We supply network operators who link switches in buildings up to 20 km apart, and they want a 100 Gbit/s QSFP28 optical transceiver module from us.
We assemble optical modules ourselves and buy from board makers, casters, machinists, moulders, optics houses, press shops, rubber converters, spring makers and platers.

1. Carry four electrical lanes of 25.78 Gbit/s over 20 km of single-mode fibre, one fibre each way, at 1295 to 1309 nm.
2. Accept duplex LC plugs: 6.25 mm between axes, 1.25 mm ferrules. Plugs and boots are up to 13 mm wide and stand out 30 mm; their cables are 2 mm thick.
3. Fit the SFF-8661 cage: body 18.35 x 8.5 mm. From the cage's stop, the latch shoulders lie 29.6 mm and the cage mouth 48.2 mm toward the user. Two side flaps, 0.25 mm thick and about 3.5 N each, catch the shoulders, centred 4.4 mm above the body's underside.
4. Mate with the SFF-8662 connector: contact tongue 16.4 x 1.0 mm, underside 2.25 mm above the body's underside, front edge 2.7 mm beyond the stop, 38 contacts at 0.8 mm pitch. It must be pluggable with the switch running.
5. Outside the cage, stand no more than 1.5 mm above or below the body, since neighbouring modules are close. Overall length at most 140 mm.
6. Stay latched under a 90 N pull on the module.
7. Come out by one straight pull of at most 30 N, with all neighbours and their cables in place. Everything pulled must bear 30 N, and the release must reset by itself.
8. Run on 3.3 V and at most 3.5 W, with the case at 0 to 70 °C. The switch's heat sink rides on the module's top.
9. Keep radio emission within the limits for network equipment.
10. Weigh at most 60 g.
11. Yearly volume: 100,000.

# The design

**What the cage leaves us**

The cage fixes the body's section and the places of the stop, latch and tongue. I measure x from the contact end, with the stop at 4.2 mm. That puts the latch shoulders at 33.8 and the cage mouth at 52.4. Heights are from the body's underside.

Three loads matter. A 90 N pull puts 45 N on each shoulder. A 30 N pull on the release puts 15 N through each side of it. Each LC plug also pushes its receptacle inward, and solder joints must not carry that.

**A row of parts 79 mm long**

Board, optical boxes and ports lie in line. The board runs from 1.5 to 41 mm, the boxes from 45.5 to 57.5, and the ports end at 78.8. The boxes are 5.8 mm wide on 6.25 mm centres, so they sit directly behind their ports, 12.05 mm across in all.

The board is 16.4 mm wide at the tongue but narrows to 13.4 mm at x = 30.5. It must: the latch pockets reach in to 7.725 mm from the middle, and a full-width board reaches 8.2 mm.

**Where to split the housing**

A seam through the port axes, 4.6 mm up, would suit the round receptacles. But it would share each port between two castings and cut the latch shoulders near mid-height. I put the seam at 2.25 mm, level with the board's underside and the ports' floor. The shell then holds the top, the port walls and most of each shoulder. The cover is a shallow tray with a cradle.

Both are nickel-plated zinc die castings. Milling the ports, windows and side tracks 100,000 times a year would take far too much machine time. Aluminium casting would save mass, but wants walls near 1 mm. Beside the latch pockets only 0.725 mm is left between pocket and room, and the thicker wall would come out of the board's width. Zinc fills these walls, and the mass limit allows it.

The shell needs one slide for the ports and one for each side. Its room has 2.5° of draft; the port walls guide plugs and have none. The latch windows open upward. Threads are tapped after casting. The cover comes from two mould halves.

**Letting go of two flaps at once**

A swinging bail would have to be reached at the nose, among cables and with 1.5 mm free above and below. A soft tab brings the pull out past the plugs, so I use that.

The tab pulls a U of 0.4 mm stainless strip. Its arms run in the housing's sides and dip 0.9 mm inward at the latch, where the flaps lie. The flap tips stand on 0.65 mm of square cast shoulder, so a cable pull never reaches the strip. Counting only the flap's 0.25 mm edge on the 1.9 mm high part above the cam notch, 45 / (1.9 x 0.25) = 95 MPa, against roughly 220 MPa yield for zinc.

When pulled, a cam tip on each arm leaves its notch and wedges the flap out on a 39° slope. Its crest is flush with the side, or 0.1 mm under it when the flap presses the arm onto its track. The square shoulder ends 0.3 mm under the side, so about 0.2 mm is to spare. An ear under each dip runs behind a lip of the cover and keeps the arm from springing outward.

**Two millimetres, with a stop at each end**

At home, the U's bridge rests on a chin under the ports. After 2.0 mm, two folded lugs meet the cover, and further pull draws out the whole module. The cover's stop walls are 0.9 mm thick and 2.275 mm wide. With the load at the top of the contact, 15 x 1.6 / (2.275 x 0.9² / 6) = 78 MPa.

The lug's root is the hard-worked spot: I estimate about 440 MPa at 30 N. Annealed 304 yields near 230 MPa, so the strip must be ordered half-hard, near 760 MPa.

Two coil springs in the chin reset the slider. They have 0.25 mm wire, 1.6 mm outside diameter and 13 active coils, giving about 1.07 N/mm each. Compressed from 8.3 to 7 mm they hold it home with 2.8 N together; at 5 mm they push with 7 N. Solid length is about 3.75 mm.

**A tab that clears the plugs**

The tab is TPU, moulded over the strip's front ends and through two 1.4 mm holes in each arm. Clips or rivets would need room beside the nose, where there is only 2.4 mm a side. The cheeks are 2 mm thick and the rails 1.4 mm, leaving 15.5 mm between the rails. The grip starts 36 mm beyond the nose, past the boots, and its underside passes 0.25 mm above a 2 mm cable. The smallest rail section is about 1.4 x 2.6 mm: 15 / 3.6 = 4 MPa.

**Plug force into metal**

Each receptacle has a 4.8 mm flange in a groove of the cradle. The shell's seats have 0.05 mm of play on the 2.9 mm barrels and the cover's 0.15 mm, so the shell alone sets the port pitch. The flex tails are bowed for slack.

The board is keyed on two screw bosses and clamped onto the cover's ledges by four crush ribs, which bite 0.04 mm.

**Heat up, radio noise in**

Two ribs reach down from the roof to the chips, leaving 1.2 mm for filled silicone pads of 6 W/mK. The laser driver's pad runs 0.6 W x 1.2 mm / (6 W/mK x 16 mm²) = 7.5 K warmer at the chip than at the rib. Larger pads lie above and below the optical boxes.

The ports are holes in the shield, so a conductive silicone wall closes the room round both barrels. It is 5.8 mm high in a 5.2 mm slot.

**Bought parts and electronics**

We buy a cooled four-laser transmitter (1.3 W), a four-lane receiver (0.4 W), two retimers (0.4 W each), a laser driver (0.6 W) and four M1.6 x 6 countersunk screws. The controller, the cooler's driver and the small supply parts are not drawn. The board has eight layers of low-loss laminate. Its 38 contacts at 0.8 mm pitch aren't in the model yet; they must be staggered: ground first, then supply, then signals.

**Order of assembly**

1. Mould the tab over the slider.
2. Solder chips and optics to the board, and push the gasket onto the barrels.
3. Lay the shell on its back; stick in its pads, then lay in the board and optics.
4. Fit the slider and squeeze in the springs.
5. Stick the lower optics pad to the cover, then close with the cover and four screws.
6. Stick on the label, calibrate and test.

**Check against the brief**

1. Link over 20 km: LAN-WDM optics fit the wavelengths, but the reach isn't shown. The fibre alone loses about 20 x 0.4 = 8 dB; the optics must be ordered for that plus connectors, then tested.
2. LC plugs: pitch 6.25 mm and room for the plugs met, with 14.1 mm between the cheeks for 13 mm; latching to be tried with real plugs.
3. Cage: met on body size, stop and shoulders. Flap engagement is to be tried in a real cage.
4. Connector: tongue 16.4 x 1.0 mm, in place, met; the contacts are still to be drawn, their fit and hot plugging to be tested.
5. Room outside: met, 1.3 mm above, 1.2 mm below (limit 1.5), 125 mm long (limit 140).
6. 90 N latch: 95 MPa by calculation, if each flap covers the shoulder above the notch; to be pull-tested in a real cage.
7. Release: the flaps need 2 x 3.5 x 1.47 = 10 N at friction 0.3, and the springs 7 N. With the arms' friction I estimate 23 N. The drag of connector and cage isn't counted and must be worked out from their data; the pull and the reset are to be tested. Neighbours can stay, as the tab is no wider than the body. Strength at 30 N depends on half-hard strip; pull-test the first pieces.
8. Power: chips and receiver run on 3.3 V, the transmitter through its drivers. The listed parts take 3.1 W, leaving 0.4 W for control and losses; to be measured. Case temperature is to be tested.
9. Emission: to be tested. The long seams close metal on metal, without a gasket; if they leak, they need a conductive bead.
10. Mass: met, 47 g of 60 g.
11. Volume: the processes suit 100,000 a year.

Two points stay open. The label lies 0.1 mm below the top, so heat from the driver and optics must cross film and air there or run along the roof to bare metal. That temperature rise must be worked out, or the label moved to the cover and its recess left out. And a board thinner than 0.96 mm escapes the crush ribs and is only keyed, so board thickness needs checking on arrival. As 1 mm boards commonly vary by 0.1 mm, the ribs must grow or the board maker must hold at least 0.96 mm.

design.py (build123d, millimetres) builds the pieces and their assembly, and ends with product, the parts list, where each made piece names the folder of its shop programs. Its other words: bodies: what moves as one, the first standing still; joins: how the copies of a body hold; joints: a tree, each at 0 in the pose drawn; stops: copies that meet at the end of a range; springs: their two ends; order: each copy with the way it comes from, and how far; show: about six seconds of the product at work; stands: false if it is held, hung or bolted down; mounted: what a wall, door or bench holds; part_of: the larger machine; yearly: how many are made in a year; spec: the ratings, loads, sizes and flows of such a product.

FILE: design.py
"""QSFP28 optical transceiver. x runs from the contact end to the pull tab; in the pieces z = 0 is the body's underside."""
from math import radians, tan

from build123d import *


# Faces that mate with the cage (SFF-8661)
WIDTH, HEIGHT = 18.35, 8.5
HALF = WIDTH / 2
HARD_STOP = 4.2
SHOULDER = HARD_STOP + 29.6
CAGE_END = HARD_STOP + 48.2

# Outside of the housing
SEAM, WALL_X, EDGE_R = 2.25, 7.8, 0.2
BELLY, BELLY_RAMP, BELLY_END = 1.2, 2, 70.6
LIP_Z, LIP_LEAD, LIP_RAIL = (5.7, 6.8), (0.8, 0.35), 0.8
LIP_HOLE_D, LIP_HOLE_X, LIP_HOLE_Y, STOP_R = 1.8, 3.2, 6, 0.3
GROOVE_W, GROOVE_END = 1.5, 21.2
GROOVE_Y = HALF - LIP_RAIL - GROOVE_W / 2
LOW_LIP_X, LOW_LIP_W, LOW_LIP_T = 2.2, 13.8, 0.75
CAP_X, CAP_Z = (68.7, 77.3), (8.4, 9.8)
NOSE_END, NOSE_W = 78.8, 13.6
LABEL_X, LABEL_W, LABEL_T, LABEL_R, LABEL_SINK = (21.9, 62.4), 16.8, 0.1, 0.8, 0.2
PLAY = 0.1

# Duplex LC receptacle (IEC 61754-20); its walls guide the plug and have no draft
PORT_Y, PORT_Z, PORT, FERRULE_D = (-6.25 / 2, 6.25 / 2), 4.6, 4.7, 1.25
WINDOW_X, WINDOW_R, THROAT_W = (70.2, 74.5), 0.4, 2.6
CATCH_X, CATCH_Z = WINDOW_X[1] - WINDOW_R, (8.65, 9.2)
RIB_GAP, RIB_TOP = 3.5, 7.6
LEVER_ROOF = [(68.9, 7.85), (70, 9)]  # room for the plug's lever, which rises under the cap
OPTICAL_PLANE = WINDOW_X[1] - 10
PORT_BACK = OPTICAL_PLANE + 0.7
BARREL_D, BARREL_END, FERRULE_LEAD_D = 2.9, OPTICAL_PLANE + 4, 1.8

# Circuit board; its tongue mates with the SFF-8662 connector
BOARD_X, BOARD_W, BOARD_T, BOARD_R = (1.5, 41), 16.4, 1, 0.5
BOARD_TOP = SEAM + BOARD_T
BOARD_STEP, BOARD_TAIL_W = 30.5, 13.4
CHIP, CHIP_H, RETIMER_X, DRIVER_X, CHIP_Y = 4, 0.9, 18.5, 29, (-2.6, 2.6)
CHIPS = [(RETIMER_X, CHIP_Y[0]), (RETIMER_X, CHIP_Y[1]), (DRIVER_X, CHIP_Y[0])]

# Optical subassemblies, their shield gasket and the thermal pads
BOX_X, BOX_W, BOX_Z, SLEEVE_D, SLEEVE_L = (45.5, 57.5), 5.8, (2.6, 6.8), 3.5, 3
FLANGE_X, FLANGE_D = (61.3, 62.3), 4.8
FLEX_W, FLEX_T, FLEX_R, FLEX_END = 5.4, 0.1, 1.3, 38.6
FLEX_BOWS = [[(40.7, BOARD_TOP + FLEX_T / 2), (42.8, 6.4), (44.8, 4.4)], [(40.5, SEAM - FLEX_T / 2), (42.4, 0.7), (44.8, 3.2)]]
GASKET_W, GASKET_H, GASKET_T, GASKET_R, GASKET_HOLE = 14.2, 5.8, 1, 0.8, 2.8
GASKET_SLOT_X, GASKET_SLOT_H = (63.1, 64.5), 5.2
CHIP_PAD_T, BOX_PAD, BOX_PAD_T, PAD_R, SQUEEZED = 1.5, (10, 11.5), 1, 0.5, 0.8
BOX_MID = sum(BOX_X) / 2
PEDESTAL_W, PEDESTAL_Z = CHIP + 0.5, BOARD_TOP + CHIP_H + SQUEEZED * CHIP_PAD_T
BED_X, BED_Z = (BOX_X[0] + 1, BOX_X[1] - 1), BOX_Z[0] - SQUEEZED * BOX_PAD_T

# Inside of the housing
WALL, DRAFT, CORNER_R, ROOM_R = 0.7, 2.5, 0.5, 0.8
ROOM_X, ROOM_W, ROOF = (WALL_X + 1, PORT_BACK), 14, BOX_Z[1] + SQUEEZED * BOX_PAD_T
CRADLE_X, CRADLE_W, SEAT_PLAY, LANE_RELIEF = FLANGE_X[0] - WALL, 12.8, 0.05, 0.5
RIM_X, RIM_H, BOSS_DRAFT = (BOARD_X[1] + 1, BED_X[1]), 0.8, 1
SCREW_D, SCREW_PITCH, SCREW_L, HEAD_D, HEAD_H, HEAD_Z, RECESS = 1.6, 0.35, 6, 3, 1, 0.1, (1.4, 0.35)
CLEAR_D, SINK_D, BOSS_D, COVER_BOSS_D, TAP_DEPTH, DRILL_DEPTH = 1.8, 3.2, 3.2, 4.2, 4.4, 4.95
SCREW_X, SCREW_Y = ((RETIMER_X + DRIVER_X) / 2, 59.1), 6.9
SCREWS = [(x, side * SCREW_Y) for x in SCREW_X for side in (-1, 1)]
CRUSH_PITCH, CRUSH_W, CRUSH_BITE = 8, 0.3, 0.04

# Release slider: the cage's flaps lie in the dip at the shoulder, and the cam tips wedge them out flush with the sides
STRIP, BEND_R, OUTLINE_R, STROKE = 0.4, 0.4, 0.2, 2
ARM_Z, DIP = (1.4, 7.4), 0.9
ARM_MID = sum(ARM_Z) / 2
ARM_Y = HALF - PLAY / 2 - STRIP / 2
DIP_Y = ARM_Y - DIP
CAM_Y = ARM_Y + 0.11  # the bend rounds this apex off flush with the sides
SHOULDER_LEAD, TRACK_PLAY = (0.45, 0.3), 0.15
CAM_X, CAM_W, CAM_ANGLE, CAM_TURN_IN, CAM_FOOT = 31.7, 2.1, 39, 0.2, SHOULDER - 0.05
ARM_X = (SHOULDER + 0.3, 80.3)
RAMP_X, JOGGLE_X = (37, 41.3), (62.3, 64.2)
ARM_PATH = [(CAM_X + PLAY, CAM_Y - CAM_TURN_IN), (CAM_FOOT - (CAM_Y - DIP_Y) / tan(radians(CAM_ANGLE)), CAM_Y), (CAM_FOOT, DIP_Y),
            (RAMP_X[0], DIP_Y), (RAMP_X[1], ARM_Y), (JOGGLE_X[0], ARM_Y), (JOGGLE_X[1], DIP_Y), (ARM_X[1], DIP_Y)]
EAR_X, EAR_Z, EAR_LEAD = (34.6, 36.6), 0.7, 0.15  # an ear under each dip holds the arm in
KEY_D, KEY_X, KEY_Z = 1.4, 73.5, (3, 5.8)  # holes that anchor the tab
LUG_X, PRONG_L, PRONG_W = (65.5, 67.7), 1, 0.8

# Return springs in the chin under the ports; the bridge rests against the chin, and the cover stops the pull
SPRING_D, SPRING_WIRE, SPRING_COILS, SPRING_FREE, SPRING_L = 1.6, 0.25, 13, 8.3, 7
SPRING_Y, SPRING_Z = (-5.2, 5.2), 0.6
SPRING_END = LUG_X[1] + SPRING_L
POCKET = SPRING_D + 2 * PLAY
STOP_X = LUG_X[1] + STROKE
CHIN_X, CHIN_Z = (STOP_X + 3 * PLAY, SPRING_END + 0.8), SPRING_Z - POCKET / 2
BRIDGE_X = (CHIN_X[1], ARM_X[1])
FOLD_R = BEND_R + STRIP / 2
FOLD_Y, FOLD_Z = DIP_Y - FOLD_R, SPRING_Z + FOLD_R

# Pull tab
TAB_X, TAB_R, TAB_PARTING, TAB_DRAFT = (70.8, 125), 4, 6.1, 0.6
CHEEK_END, CHEEK_Z, CHEEK_T, CHEEK_R, RAIL_T, RAIL_Z = 81.8, (-1.1, 8.2), 2, 2.5, 1.4, 5.3
WAVE_TOP = [(85, CHEEK_Z[1]), (97, 6.35), (111, 8.45)]
WAVE_LOW = [(85.5, 4.3), (96, 3.1), (111, 5.85)]
GRIP_X, GRIP_R, GRIP_STEP, DISH_X, DISH_DEPTH = 114.8, 2, 0.5, 117, 0.9
ANCHOR = Vector(KEY_X, 0, ARM_MID)


def pad(xs, width, zs, ys=(0,), r=0, draft=0, mode=Mode.ADD):
    """Extrudes a rectangle, centred on each of ys, from zs[0] to zs[1]; with draft it narrows on the way."""
    up = 1 if zs[1] > zs[0] else -1
    with BuildSketch(*[Plane((sum(xs) / 2, y, zs[0]), (1, 0, 0), (0, 0, up)) for y in ys]) as plan:
        Rectangle(xs[1] - xs[0], width)
        if r:
            fillet(plan.vertices(), r)
    extrude(plan.sketch, abs(zs[1] - zs[0]), taper=draft, mode=mode)


def pocket(*sizes, **more):
    pad(*sizes, **more, mode=Mode.SUBTRACT)


def about(middle, size):
    return middle - size / 2, middle + size / 2


def cut_arm_tracks():
    """The recess in each side wall: deep at the latch pocket and at the nose, with a land between for the arm."""
    deep, land = (y - STRIP / 2 - PLAY for y in (DIP_Y, ARM_Y))
    with BuildSketch(Plane.XY.offset(ARM_Z[0] - TRACK_PLAY)) as plan:
        Polygon((SHOULDER - SHOULDER_LEAD[0], WIDTH), (SHOULDER - SHOULDER_LEAD[0], HALF), (SHOULDER, HALF - SHOULDER_LEAD[1]),
                (SHOULDER, deep), (RAMP_X[0] + STROKE, deep), (RAMP_X[1] + STROKE, land),
                (JOGGLE_X[0] - STRIP, land), (JOGGLE_X[1] - STRIP, deep), (NOSE_END, deep), (NOSE_END, WIDTH), align=None)
        mirror(about=Plane.XZ)
    extrude(plan.sketch, ARM_Z[1] - ARM_Z[0] + 2 * TRACK_PLAY, dir=(0, 0, 1), mode=Mode.SUBTRACT)


def cut_receptacle_seats(play):
    """Seats for both LC barrels, each with room for the sleeve and a groove for the flange."""
    for d, x0, x1 in ((BARREL_D + play, CRADLE_X, PORT_BACK), (SLEEVE_D + 4 * PLAY, BOX_X[1], CRADLE_X),
                      (FLANGE_D + 2 * PLAY, FLANGE_X[0], FLANGE_X[1] + PLAY)):
        with Locations(*[((x0 + x1) / 2, y, PORT_Z) for y in PORT_Y]):
            Cylinder(d / 2, x1 - x0, rotation=(0, 90, 0), mode=Mode.SUBTRACT)


def shell_casting():
    with BuildPart() as shell:
        with BuildSketch(Plane.XZ):
            Polygon((0, HEIGHT), (0, LIP_Z[0] + LIP_LEAD[1]), (LIP_LEAD[0], LIP_Z[0]), (WALL_X, LIP_Z[0]), (WALL_X, SEAM),
                    (CAP_X[1], SEAM), (CAP_X[1], CAP_Z[1]), (CAP_X[0], CAP_Z[1]), (CAP_X[0], HEIGHT), align=None)
        extrude(amount=HALF, both=True)
        fillet(shell.edges().filter_by_position(Axis.Z, HEIGHT, CAP_Z[1]) + shell.edges().filter_by(Axis.Z).group_by(Axis.X)[0], EDGE_R)

        # Room for board and optics, with a rib under the groove and two heat pedestals
        pocket(ROOM_X, ROOM_W, (SEAM, ROOF), r=ROOM_R, draft=DRAFT)
        fillet(shell.edges(Select.LAST).group_by(Axis.Z)[-1], CORNER_R)
        pad((ROOM_X[0], SCREW_X[0]), GROOVE_W, (ROOF, LIP_Z[1] - WALL), [GROOVE_Y - WALL], draft=DRAFT)
        for x in (RETIMER_X, DRIVER_X):
            pad(about(x, PEDESTAL_W), ROOM_W + WALL, (ROOF, PEDESTAL_Z), draft=DRAFT)

        # Upper lip: hard stop between two rails, lead-in, a groove along one rail; label recess
        with BuildSketch(Plane.XZ):
            step = Polygon((0, HEIGHT), (0, LIP_Z[1] - LIP_LEAD[1]), (LIP_LEAD[0], LIP_Z[1]), (HARD_STOP, LIP_Z[1]),
                           (HARD_STOP, HEIGHT), align=None)
            fillet(step.vertices().group_by(Axis.X)[-1].sort_by(Axis.Y)[0], STOP_R)
        extrude(amount=HALF - LIP_RAIL, both=True, mode=Mode.SUBTRACT)
        pocket((HARD_STOP - STOP_R, GROOVE_END), GROOVE_W, (HEIGHT, LIP_Z[1]), [GROOVE_Y])
        with Locations((LIP_HOLE_X, -LIP_HOLE_Y, HEIGHT), (LIP_HOLE_X, LIP_HOLE_Y, HEIGHT)):
            Hole(LIP_HOLE_D / 2)
        pocket((LABEL_X[0] - PLAY, LABEL_X[1] + PLAY), LABEL_W + 2 * PLAY, (HEIGHT, HEIGHT - LABEL_SINK), r=LABEL_R + PLAY)

        # Rebate for the board; beside the front screws, crush ribs clamp its bare edges on the cover's ledges
        pocket((WALL_X, BOARD_STEP + 3 * PLAY), BOARD_W + 2 * PLAY, (SEAM, BOARD_TOP + PLAY))
        ledge = (BOARD_W - ROOM_W) / 2
        for x in about(SCREW_X[0], CRUSH_PITCH):
            pad(about(x, CRUSH_W), ledge, (BOARD_TOP + PLAY, BOARD_TOP - CRUSH_BITE), about(0, BOARD_W - ledge + 2 * PLAY))
        pocket((WALL_X, ROOM_X[0] + ROOM_R), ROOM_W, (SEAM, BOARD_TOP + LANE_RELIEF))

        # Screw bosses, and the upper cradle with a slot for the gasket
        with BuildSketch(Plane.XY.offset(SEAM)):
            add(boss_plan(BOSS_D, BOARD_W + 2 * PLAY))
        extrude(amount=ROOF - SEAM, taper=-BOSS_DRAFT)
        for xs, z in (((SCREW_X[1], GASKET_SLOT_X[0]), PORT_Z), (GASKET_SLOT_X, PORT_Z + GASKET_SLOT_H / 2),
                      ((GASKET_SLOT_X[1], PORT_BACK + WALL), PORT_Z)):
            pad(xs, ROOM_W, (ROOF, z))
        cut_receptacle_seats(SEAT_PLAY)

        # Room for the cover's cradle in the end wall, with the cradle's own draft
        pocket((CRADLE_X, PORT_BACK + PLAY), CRADLE_W + 3 * PLAY, (SEAM, PORT_Z), r=ROOM_R, draft=BOSS_DRAFT)

        # Sides: arm tracks, notches for the cam tips, room for the tab's cheeks
        cut_arm_tracks()
        notch = HALF - DIP_Y + STRIP / 2 + PLAY
        pocket((CAM_X - 2 * PLAY, SHOULDER), 2 * notch, about(ARM_MID, CAM_W + 4 * PLAY), (-HALF, HALF))
        pocket((BELLY_END, NOSE_END), WIDTH - NOSE_W, (SEAM, CAP_Z[0]), (-HALF, HALF))

        # Nose, and under it the chin with its spring pockets
        pad((CHIN_X[1], NOSE_END), NOSE_W, (SPRING_Z + STRIP, RIB_TOP))
        pad(CHIN_X, NOSE_W, (SEAM, CHIN_Z))
        pocket((CHIN_X[0], SPRING_END), POCKET, about(SPRING_Z, POCKET), SPRING_Y)

        # LC ports: the plug runs under two ribs, its lever ducks under the catches and rises into the window
        pocket((PORT_BACK, NOSE_END), PORT, about(PORT_Z, PORT), PORT_Y)
        pocket((PORT_BACK - WALL, CHIN_X[0]), PORT, (SEAM, PORT_Z), PORT_Y)
        pocket((PORT_BACK, NOSE_END), RIB_GAP, (PORT_Z, RIB_TOP), PORT_Y)
        with BuildSketch(*[Plane.XZ.offset(y) for y in PORT_Y]):
            Polygon((PORT_BACK, RIB_TOP), (CATCH_X, RIB_TOP), (CATCH_X, LEVER_ROOF[1][1]), *LEVER_ROOF[::-1],
                    (PORT_BACK, LEVER_ROOF[0][1]), align=None)
        extrude(amount=THROAT_W / 2, both=True, mode=Mode.SUBTRACT)
        pocket((WINDOW_X[0], CATCH_X), PORT, (CAP_Z[1], RIB_TOP), PORT_Y)
        pocket(WINDOW_X, PORT, (CAP_Z[1], RIB_TOP), PORT_Y, WINDOW_R)
        pocket((WINDOW_X[1], NOSE_END), THROAT_W, (CAP_Z[1], RIB_TOP), PORT_Y)
        with BuildSketch(*[Plane.XZ.offset(y) for y in PORT_Y]):
            Polygon((CATCH_X, RIB_TOP), (CAP_X[1], RIB_TOP), (CAP_X[1], CATCH_Z[1]), (CATCH_X, CATCH_Z[0]), align=None)
        extrude(amount=PORT / 2, both=True, mode=Mode.SUBTRACT)
    return shell.part


def make_shell():
    with BuildPart() as shell:
        add(shell_casting())
        # Tapped holes
        with Locations(*[Location((x, y, SEAM), (180, 0, 0)) for x, y in SCREWS]):
            CounterBoreHole((SCREW_D - SCREW_PITCH) / 2, SCREW_D / 2, TAP_DEPTH, DRILL_DEPTH)
    return shell.part


def boss_plan(d, width):
    """The four screw bosses, each run out sideways into its wall."""
    with BuildSketch() as plan:
        with Locations(*[(x, 1.5 * y) for x, y in SCREWS]):
            SlotCenterToCenter(SCREW_Y, d, rotation=90)
        Rectangle(2 * NOSE_END, width, mode=Mode.INTERSECT)
    return plan.sketch


def make_cover():
    with BuildPart() as cover:
        with BuildSketch(Plane.XZ):
            Polygon((WALL_X, SEAM), (WALL_X, 0), (CAGE_END, 0), (CAGE_END + BELLY_RAMP, -BELLY), (BELLY_END, -BELLY),
                    (BELLY_END, SEAM), align=None)
        extrude(amount=HALF, both=True)
        fillet(cover.edges().filter_by(Axis.Y, reverse=True).filter_by(Axis.Z, reverse=True), EDGE_R)
        pad((LOW_LIP_X, ROOM_X[0]), LOW_LIP_W, (0, LOW_LIP_T), r=CORNER_R)
        pocket((WALL_X, ROOM_X[0] + ROOM_R), BOARD_W + 2 * PLAY, (SEAM, SEAM - LANE_RELIEF))
        cut_arm_tracks()

        # Slots for the arms' ears, with a lead-in on the lip
        floor, lip, mouth = DIP_Y - STRIP / 2 - PLAY, DIP_Y + STRIP / 2 + PLAY / 2, ARM_Z[0] - TRACK_PLAY
        with BuildSketch(Plane.YZ.offset(EAR_X[0] - 3 * PLAY)):
            Polygon((floor, mouth), (floor, EAR_Z - PLAY), (lip, EAR_Z - PLAY), (lip, mouth - EAR_LEAD), (lip + EAR_LEAD, mouth), align=None)
            mirror(about=Plane.YZ)
        extrude(amount=EAR_X[1] - EAR_X[0] + STROKE + 6 * PLAY, dir=(1, 0, 0), mode=Mode.SUBTRACT)

        # Room under the board, bed for the optics, locating rims, bosses and the lower cradle
        pocket((ROOM_X[0], CRADLE_X), ROOM_W, (SEAM, WALL), r=ROOM_R, draft=DRAFT)
        fillet(cover.edges(Select.LAST).group_by(Axis.Z)[0], CORNER_R)
        pad(BED_X, ROOM_W, (WALL, BED_Z))
        pad(RIM_X, WALL + PLAY, (WALL, SEAM), about(0, ROOM_W - WALL - PLAY))
        pad(RIM_X, WALL, (SEAM, SEAM + RIM_H), about(0, ROOM_W - WALL - 2 * PLAY), draft=DRAFT)
        with BuildSketch(Plane.XY.offset(WALL)):
            add(boss_plan(COVER_BOSS_D, ROOM_W + WALL))
        extrude(amount=SEAM - WALL)
        pad((CRADLE_X, PORT_BACK - PLAY / 2), CRADLE_W, (SEAM, PORT_Z - SEAT_PLAY), r=ROOM_R, draft=BOSS_DRAFT)
        cut_receptacle_seats(SEAT_PLAY + PLAY)  # wider, so that the shell alone locates the barrels
        pocket(GASKET_SLOT_X, ROOM_W, (PORT_Z, PORT_Z - GASKET_SLOT_H / 2))

        # Rooms for the slider's lugs, whose end stops the stroke; between them stands the ports' floor
        inner, outer = SPRING_Y[1] - POCKET / 2 - 2 * PLAY, DIP_Y + STRIP
        pocket((PORT_BACK, STOP_X), outer - inner, (SEAM, CHIN_Z - SEAT_PLAY), about(0, inner + outer))

        # The tongue shuts the spring pockets
        pocket((STOP_X, NOSE_END), NOSE_W + 2 * PLAY, (SEAM, CHIN_Z - SEAT_PLAY))
        pad(CHIN_X, NOSE_W, (-BELLY, CHIN_Z - SEAT_PLAY), r=CORNER_R)

        # Countersunk screw holes
        sink_z = HEAD_Z + HEAD_H - (SINK_D - SCREW_D) / 2
        with Locations(*[Location((x, y, sink_z), (180, 0, 0)) for x, y in SCREWS]):
            CounterSinkHole(CLEAR_D / 2, SINK_D / 2, HEIGHT, 90)
    return cover.part


def arm_outline():
    """One arm from the side: cam tip, blade, ear, and the legs to the lug and the bridge."""
    with BuildSketch() as side:
        for xs, zs in (((ARM_X[0], BRIDGE_X[0]), ARM_Z), ((CAM_X, ARM_X[0]), about(ARM_MID, CAM_W)),
                       (ARM_X, (ARM_Z[0], ARM_MID)), (EAR_X, (EAR_Z, ARM_MID)), (LUG_X, (0, ARM_MID)), (BRIDGE_X, (0, ARM_MID))):
            with Locations((xs[0], zs[0])):
                Rectangle(xs[1] - xs[0], zs[1] - zs[0], align=Align.MIN)
        fillet(side.vertices(), OUTLINE_R)
        with Locations(*[(KEY_X, z) for z in KEY_Z]):
            Circle(KEY_D / 2, mode=Mode.SUBTRACT)
    return side.sketch


def make_slider():
    with BuildPart() as slider:
        with BuildSketch():
            with BuildLine():
                FilletPolyline(*ARM_PATH, radius=FOLD_R)
            trace(line_width=STRIP)
        extrude(amount=HEIGHT, dir=(0, 0, 1))
        with BuildSketch(Plane.XZ):
            add(arm_outline())
        extrude(amount=WIDTH, both=True, mode=Mode.INTERSECT)

        # The legs fold inward into the bridge and a lug with a prong for the spring
        pocket((JOGGLE_X[1], ARM_X[1]), WIDTH, (FOLD_Z, 0))
        revolve(slider.faces(Select.LAST).filter_by(Plane.XY), Axis((0, FOLD_Y, FOLD_Z), (-1, 0, 0)), 90)
        tip, prong = SPRING_Y[1] - POCKET / 2, about(SPRING_Y[1], PRONG_W)
        with BuildSketch(Plane.XY.offset(SPRING_Z)) as lug:
            Polygon((LUG_X[0], FOLD_Y), (LUG_X[0], tip), (LUG_X[1], tip), (LUG_X[1], prong[0]), (LUG_X[1] + PRONG_L, prong[0]),
                    (LUG_X[1] + PRONG_L, prong[1]), (LUG_X[1], prong[1]), (LUG_X[1], FOLD_Y), align=None)
            fillet(lug.vertices().sort_by(Axis.Y)[:-2], OUTLINE_R)
        extrude(amount=STRIP / 2, both=True)
        pad(BRIDGE_X, 2 * FOLD_Y, about(SPRING_Z, STRIP))
        mirror(about=Plane.XZ)
    return slider.part

def tab_form():
    top, low = WAVE_TOP[-1][1], WAVE_LOW[-1][1]
    with BuildPart() as tab:
        with BuildSketch(Plane.XZ):
            with BuildLine():
                for wave in (WAVE_TOP, WAVE_LOW):
                    Spline(*wave, tangents=((1, 0), (1, 0)))
                Polyline(WAVE_TOP[-1], (TAB_X[1] + 1, top), (TAB_X[1] + 1, low), WAVE_LOW[-1])
                FilletPolyline(WAVE_TOP[0], (TAB_X[0], CHEEK_Z[1]), (TAB_X[0], CHEEK_Z[0]), (KEY_X, CHEEK_Z[0]), radius=CORNER_R)
                FilletPolyline((KEY_X, CHEEK_Z[0]), (CHEEK_END, CHEEK_Z[0]), (CHEEK_END, WAVE_LOW[0][1]), WAVE_LOW[0],
                               radius=CHEEK_R)
            make_face()
        extrude(amount=WIDTH, both=True)

        # From above: two rails and the grip, drafted both ways from the parting
        with BuildSketch(Plane.XY.offset(TAB_PARTING)):
            RectangleRounded(TAB_X[1], WIDTH, TAB_R, align=(Align.MIN, Align.CENTER))
        extrude(amount=HEIGHT, both=True, taper=TAB_DRAFT, mode=Mode.INTERSECT)
        fillet(tab.edges(Select.NEW), EDGE_R)
        pocket((0, GRIP_X - GRIP_R), WIDTH - 2 * CHEEK_T, (CAP_Z[1], -BELLY), draft=TAB_DRAFT)
        for x, z in ((CAP_X[1] - GRIP_R / 2, RAIL_Z), (CHEEK_END, 0)):
            pocket((x, GRIP_X), WIDTH - 2 * RAIL_T, (CAP_Z[1], z), r=GRIP_R)

        # The grip steps down between the rails, and is dished for a finger
        for x, depth in ((GRIP_X - 3 * GRIP_R, GRIP_STEP), (DISH_X, DISH_DEPTH)):
            pocket((x, TAB_X[1] - RAIL_T), WIDTH - 2 * RAIL_T, (top, top - depth), r=TAB_R - RAIL_T)
    return tab.part


def make_pull_tab():
    """Its origin lies where it grips the slider."""
    with BuildPart() as tab:
        with Locations(-ANCHOR):
            add(tab_form())
            add(make_slider(), mode=Mode.SUBTRACT)
    return tab.part


def make_board():
    with BuildPart() as board:
        with BuildSketch() as plan:
            with Locations((BOARD_X[0], 0)):
                Rectangle(BOARD_STEP - BOARD_X[0], BOARD_W, align=(Align.MIN, Align.CENTER))
                Rectangle(BOARD_X[1] - BOARD_X[0], BOARD_TAIL_W, align=(Align.MIN, Align.CENTER))
            add(boss_plan(BOSS_D + PLAY, WIDTH), mode=Mode.SUBTRACT)  # notches key it on two bosses
            fillet([v for v in plan.vertices() if abs(abs(v.Y) - SCREW_Y) > 0.01], BOARD_R)
        extrude(amount=BOARD_T)
    return board.part


def make_label():
    with BuildPart() as label:
        pad(LABEL_X, LABEL_W, (0, LABEL_T), r=LABEL_R)
    return label.part


def make_chip_pad():
    with BuildPart() as sheet:
        pad(about(0, CHIP), CHIP, (0, CHIP_PAD_T), r=PAD_R)
    return sheet.part


def make_optics_pad():
    with BuildPart() as sheet:
        pad(about(0, BOX_PAD[0]), BOX_PAD[1], (0, BOX_PAD_T), r=PAD_R)
    return sheet.part


def make_spring():
    with BuildPart() as spring:
        with BuildSketch():
            Circle(SPRING_D / 2)
            Circle(SPRING_D / 2 - SPRING_WIRE, mode=Mode.SUBTRACT)
        extrude(amount=SPRING_L)
    return spring.part


def make_optical_unit():
    """Transmitter or receiver as sold: sealed box, weld sleeve, flanged LC barrel and two flex tails, bowed for slack"""
    with BuildPart() as unit:
        pad(BOX_X, BOX_W, BOX_Z, r=CORNER_R)
        for d, (x0, x1) in ((SLEEVE_D, (BOX_X[1], BOX_X[1] + SLEEVE_L)), (BARREL_D, (BOX_X[1], BARREL_END)), (FLANGE_D, FLANGE_X)):
            with Locations(((x0 + x1) / 2, 0, PORT_Z)):
                Cylinder(d / 2, x1 - x0, rotation=(0, 90, 0))
        with Locations(Location((BARREL_END, 0, PORT_Z), (0, 90, 0))):
            CounterSinkHole(FERRULE_D / 2, FERRULE_LEAD_D / 2, BARREL_END - OPTICAL_PLANE, 90)
        for bow in FLEX_BOWS:
            with BuildSketch(Plane.XZ):
                with BuildLine():
                    FilletPolyline((FLEX_END, bow[0][1]), *bow, (BOX_MID, bow[-1][1]), radius=FLEX_R)
                trace(line_width=FLEX_T)
            extrude(amount=FLEX_W / 2, both=True)
    return unit.part


def make_chip():
    with BuildPart() as chip:
        pad(about(0, CHIP), CHIP, (0, CHIP_H))
    return chip.part


def make_gasket():
    """A wall across the room, round both barrels; closing the housing squeezes its rim"""
    with BuildPart() as sheet:
        pad(about(0, GASKET_H), GASKET_W, (0, GASKET_T), r=GASKET_R)
        with Locations(*[(0, y) for y in PORT_Y]):
            Hole(GASKET_HOLE / 2)
    return sheet.part


def make_screw():
    cone = (HEAD_D - SCREW_D) / 2
    with BuildPart() as screw:
        with BuildSketch(Plane.XZ):
            Polygon((0, 0), (0, -SCREW_L), (SCREW_D / 2, -SCREW_L), (SCREW_D / 2, -HEAD_H), (HEAD_D / 2, cone - HEAD_H),
                    (HEAD_D / 2, 0), align=None)
        revolve()
        with BuildSketch():
            for angle in (0, 90):
                Rectangle(*RECESS, rotation=angle)
        extrude(amount=-cone, mode=Mode.SUBTRACT)
    return screw.part


if __name__ == "__main__":
    body = Location((0, 0, BELLY))
    unit, chip, chip_pad, optics_pad = make_optical_unit(), make_chip(), make_chip_pad(), make_optics_pad()
    spring, screw = make_spring(), make_screw()
    assembly = Compound(children=[
        body * make_shell(),  # Shell-1
        body * make_cover(),  # Cover-1
        body * make_slider(),  # Slider-1
        body * Location(ANCHOR) * make_pull_tab(),  # Pull tab-1
        *[body * Location((LUG_X[1], y, SPRING_Z), (0, 90, 0)) * spring for y in SPRING_Y],  # Return spring
        body * Location((0, 0, SEAM)) * make_board(),  # Board-1
        *[body * Location((RETIMER_X, y, BOARD_TOP)) * chip for y in CHIP_Y],  # Retimer
        body * Location((DRIVER_X, CHIP_Y[0], BOARD_TOP)) * chip,  # Laser driver-1
        body * Location((0, PORT_Y[0], 0)) * unit,  # Transmitter-1
        body * Location((0, PORT_Y[1], 0)) * unit,  # Receiver-1
        body * Location(((sum(GASKET_SLOT_X) - GASKET_T) / 2, 0, PORT_Z), (0, 90, 0)) * make_gasket(),  # Shield gasket-1
        *[body * Location((x, y, PEDESTAL_Z - CHIP_PAD_T)) * chip_pad for x, y in CHIPS],  # Chip thermal pad
        *[body * Location((BOX_MID, 0, z)) * optics_pad for z in (ROOF - BOX_PAD_T, BED_Z)],  # Optics thermal pad
        *[body * Location((x, y, HEAD_Z), (180, 0, 0)) * screw for x, y in SCREWS],  # Screw
        body * Location((0, 0, HEIGHT - LABEL_SINK)) * make_label(),  # Label-1
    ])


def copies(name, count):
    return [f"{name}-{n + 1}" for n in range(count)]


UP, DOWN, OUT = [0, 0, 1], [0, 0, -1], [1, 0, 0]
product = {
    "name": "QSFP28 optical transceiver",
    "yearly": 100000,
    "pieces": {
        "Shell": {"folder": "shell", "material": "zinc", "finish": "nickel"},
        "Cover": {"folder": "cover", "material": "zinc", "finish": "nickel"},
        "Slider": {"folder": "slider", "material": "stainless steel 304", "finish": "stainless steel"},  # half-hard strip
        "Pull tab": {"folder": "pull_tab", "material": "TPU", "finish": "#3f66ad plastic"},
        "Return spring": {"folder": "spring", "material": "stainless spring steel 301", "finish": "stainless steel"},
        "Board": {"folder": "board", "material": "FR4", "finish": "green"},  # low-loss laminate
        "Chip thermal pad": {"folder": "chip_pad", "material": "silicone", "finish": "grey rubber"},  # ceramic-filled, 6 W/mK
        "Optics thermal pad": {"folder": "optics_pad", "material": "silicone", "finish": "grey rubber"},  # ceramic-filled, 6 W/mK
        "Shield gasket": {"folder": "gasket", "material": "silicone", "finish": "grey rubber"},  # metal-filled, to shield
        "Label": {"folder": "label", "material": "PET", "finish": "white plastic"},
        "Retimer": {"bought": "4 x 25 Gb/s clock and data recovery chip, QFN-36 4 x 4, 3.3 V 0.4 W", "finish": "black plastic", "grams": 0.05},
        "Laser driver": {"bought": "4 x 25 Gb/s laser driver chip with four bias sinks, QFN-36 4 x 4, 3.3 V 0.6 W", "finish": "black plastic", "grams": 0.05},
        "Transmitter": {"bought": "cooled four-laser LAN-WDM TOSA with bias tees, four monitor diodes, LC receptacle and flex tails, 1.3 W",
                        "finish": "gold", "grams": 2.5},
        "Receiver": {"bought": "four-lane LAN-WDM ROSA with amplifier, four RSSI outputs, LC receptacle and flex tails, 3.3 V 0.4 W",
                     "finish": "gold", "grams": 2.5},
        "Screw": {"bought": "ISO 7046 countersunk screw M1.6x6 with locking patch", "material": "stainless steel 304", "finish": "stainless steel",
                  "threads": [{"male": True, "d": SCREW_D, "pitch": SCREW_PITCH, "from": [0, 0, -HEAD_H], "to": [0, 0, -SCREW_L]}]},
    },
    "bodies": {"housing": ["Shell-1"], "release": ["Slider-1", "Pull tab-1"]},
    "joins": [
        ["Pull tab-1", "Slider-1", "overmould"],
        *[[part, "Board-1", "solder"] for part in ("Retimer-1", "Retimer-2", "Laser driver-1", "Transmitter-1", "Receiver-1")],
        # Pads and label stick by their own adhesive face
        *[[part, "Shell-1", "glue"] for part in (*copies("Chip thermal pad", 3), "Optics thermal pad-1", "Label-1")],
        ["Optics thermal pad-2", "Cover-1", "glue"],
    ],
    "joints": [{"name": "pull", "type": "slide", "on": "housing", "moves": "release", "at": [CAGE_END, 0, BELLY + ARM_MID],
                "axis": OUT, "range": [0, STROKE]}],
    "stops": [{"joint": "pull", "at": 0, "between": ["Slider-1", "Shell-1"]},
              {"joint": "pull", "at": STROKE, "between": ["Slider-1", "Cover-1"]}],
    "springs": [{"copy": name, "from": ["housing", [SPRING_END, y, BELLY + SPRING_Z]], "to": ["release", [LUG_X[1], y, BELLY + SPRING_Z]]}
                for name, y in zip(copies("Return spring", 2), SPRING_Y)],
    "order": [
        {"put": ["Shell-1"]},
        {"put": [*copies("Chip thermal pad", 3), "Optics thermal pad-1"], "from": DOWN, "travel": 12},
        {"group": "engine", "steps": [
            {"put": ["Board-1"]},
            {"put": [*copies("Retimer", 2), "Laser driver-1"], "from": UP, "travel": 5},
            {"put": ["Transmitter-1", "Receiver-1"], "from": OUT, "travel": 8},
            {"put": ["Shield gasket-1"], "from": OUT, "travel": 8}]},
        {"put": ["@engine"], "from": DOWN, "travel": 12},
        {"group": "latch", "steps": [{"put": ["Slider-1"]}, {"put": ["Pull tab-1"], "from": OUT, "travel": 15}]},
        {"put": ["@latch"], "path": [[SHOULDER - CAM_X + PLAY, 0, 0], [0, 0, -14]]},
        {"put": copies("Return spring", 2), "from": DOWN, "travel": 6},  # each is squeezed to pass its prong
        {"group": "lid", "steps": [{"put": ["Cover-1"]}, {"put": ["Optics thermal pad-2"], "from": UP, "travel": 6}]},
        {"put": ["@lid"], "from": DOWN, "travel": 10},
        {"put": copies("Screw", 4), "from": DOWN, "travel": 10},
        {"put": ["Label-1"], "from": UP, "travel": 5},
    ],
    "show": [{"move": {"pull": to}, "seconds": seconds} for to, seconds in ((STROKE, 2), (0, 1)) * 2],
    "stands": False,  # the host's cage holds it
    "mounted": ["Shell-1"],
    "part_of": "network switch",
    "spec": {"size": [TAB_X[1], WIDTH, BELLY + CAP_Z[1]], "grams": 47, "volts": 3.3, "watts": 3.5,
             "loads": [{"joint": "pull", "newtons": 30},
                       *[{"on": "Shell-1", "newtons": 90 / 2, "way": [-1, 0, 0], "at": [SHOULDER, y, BELLY + ARM_MID + CAM_W]}
                         for y in (-ARM_Y, ARM_Y)]]},  # the cage's flaps on the two shoulders
}
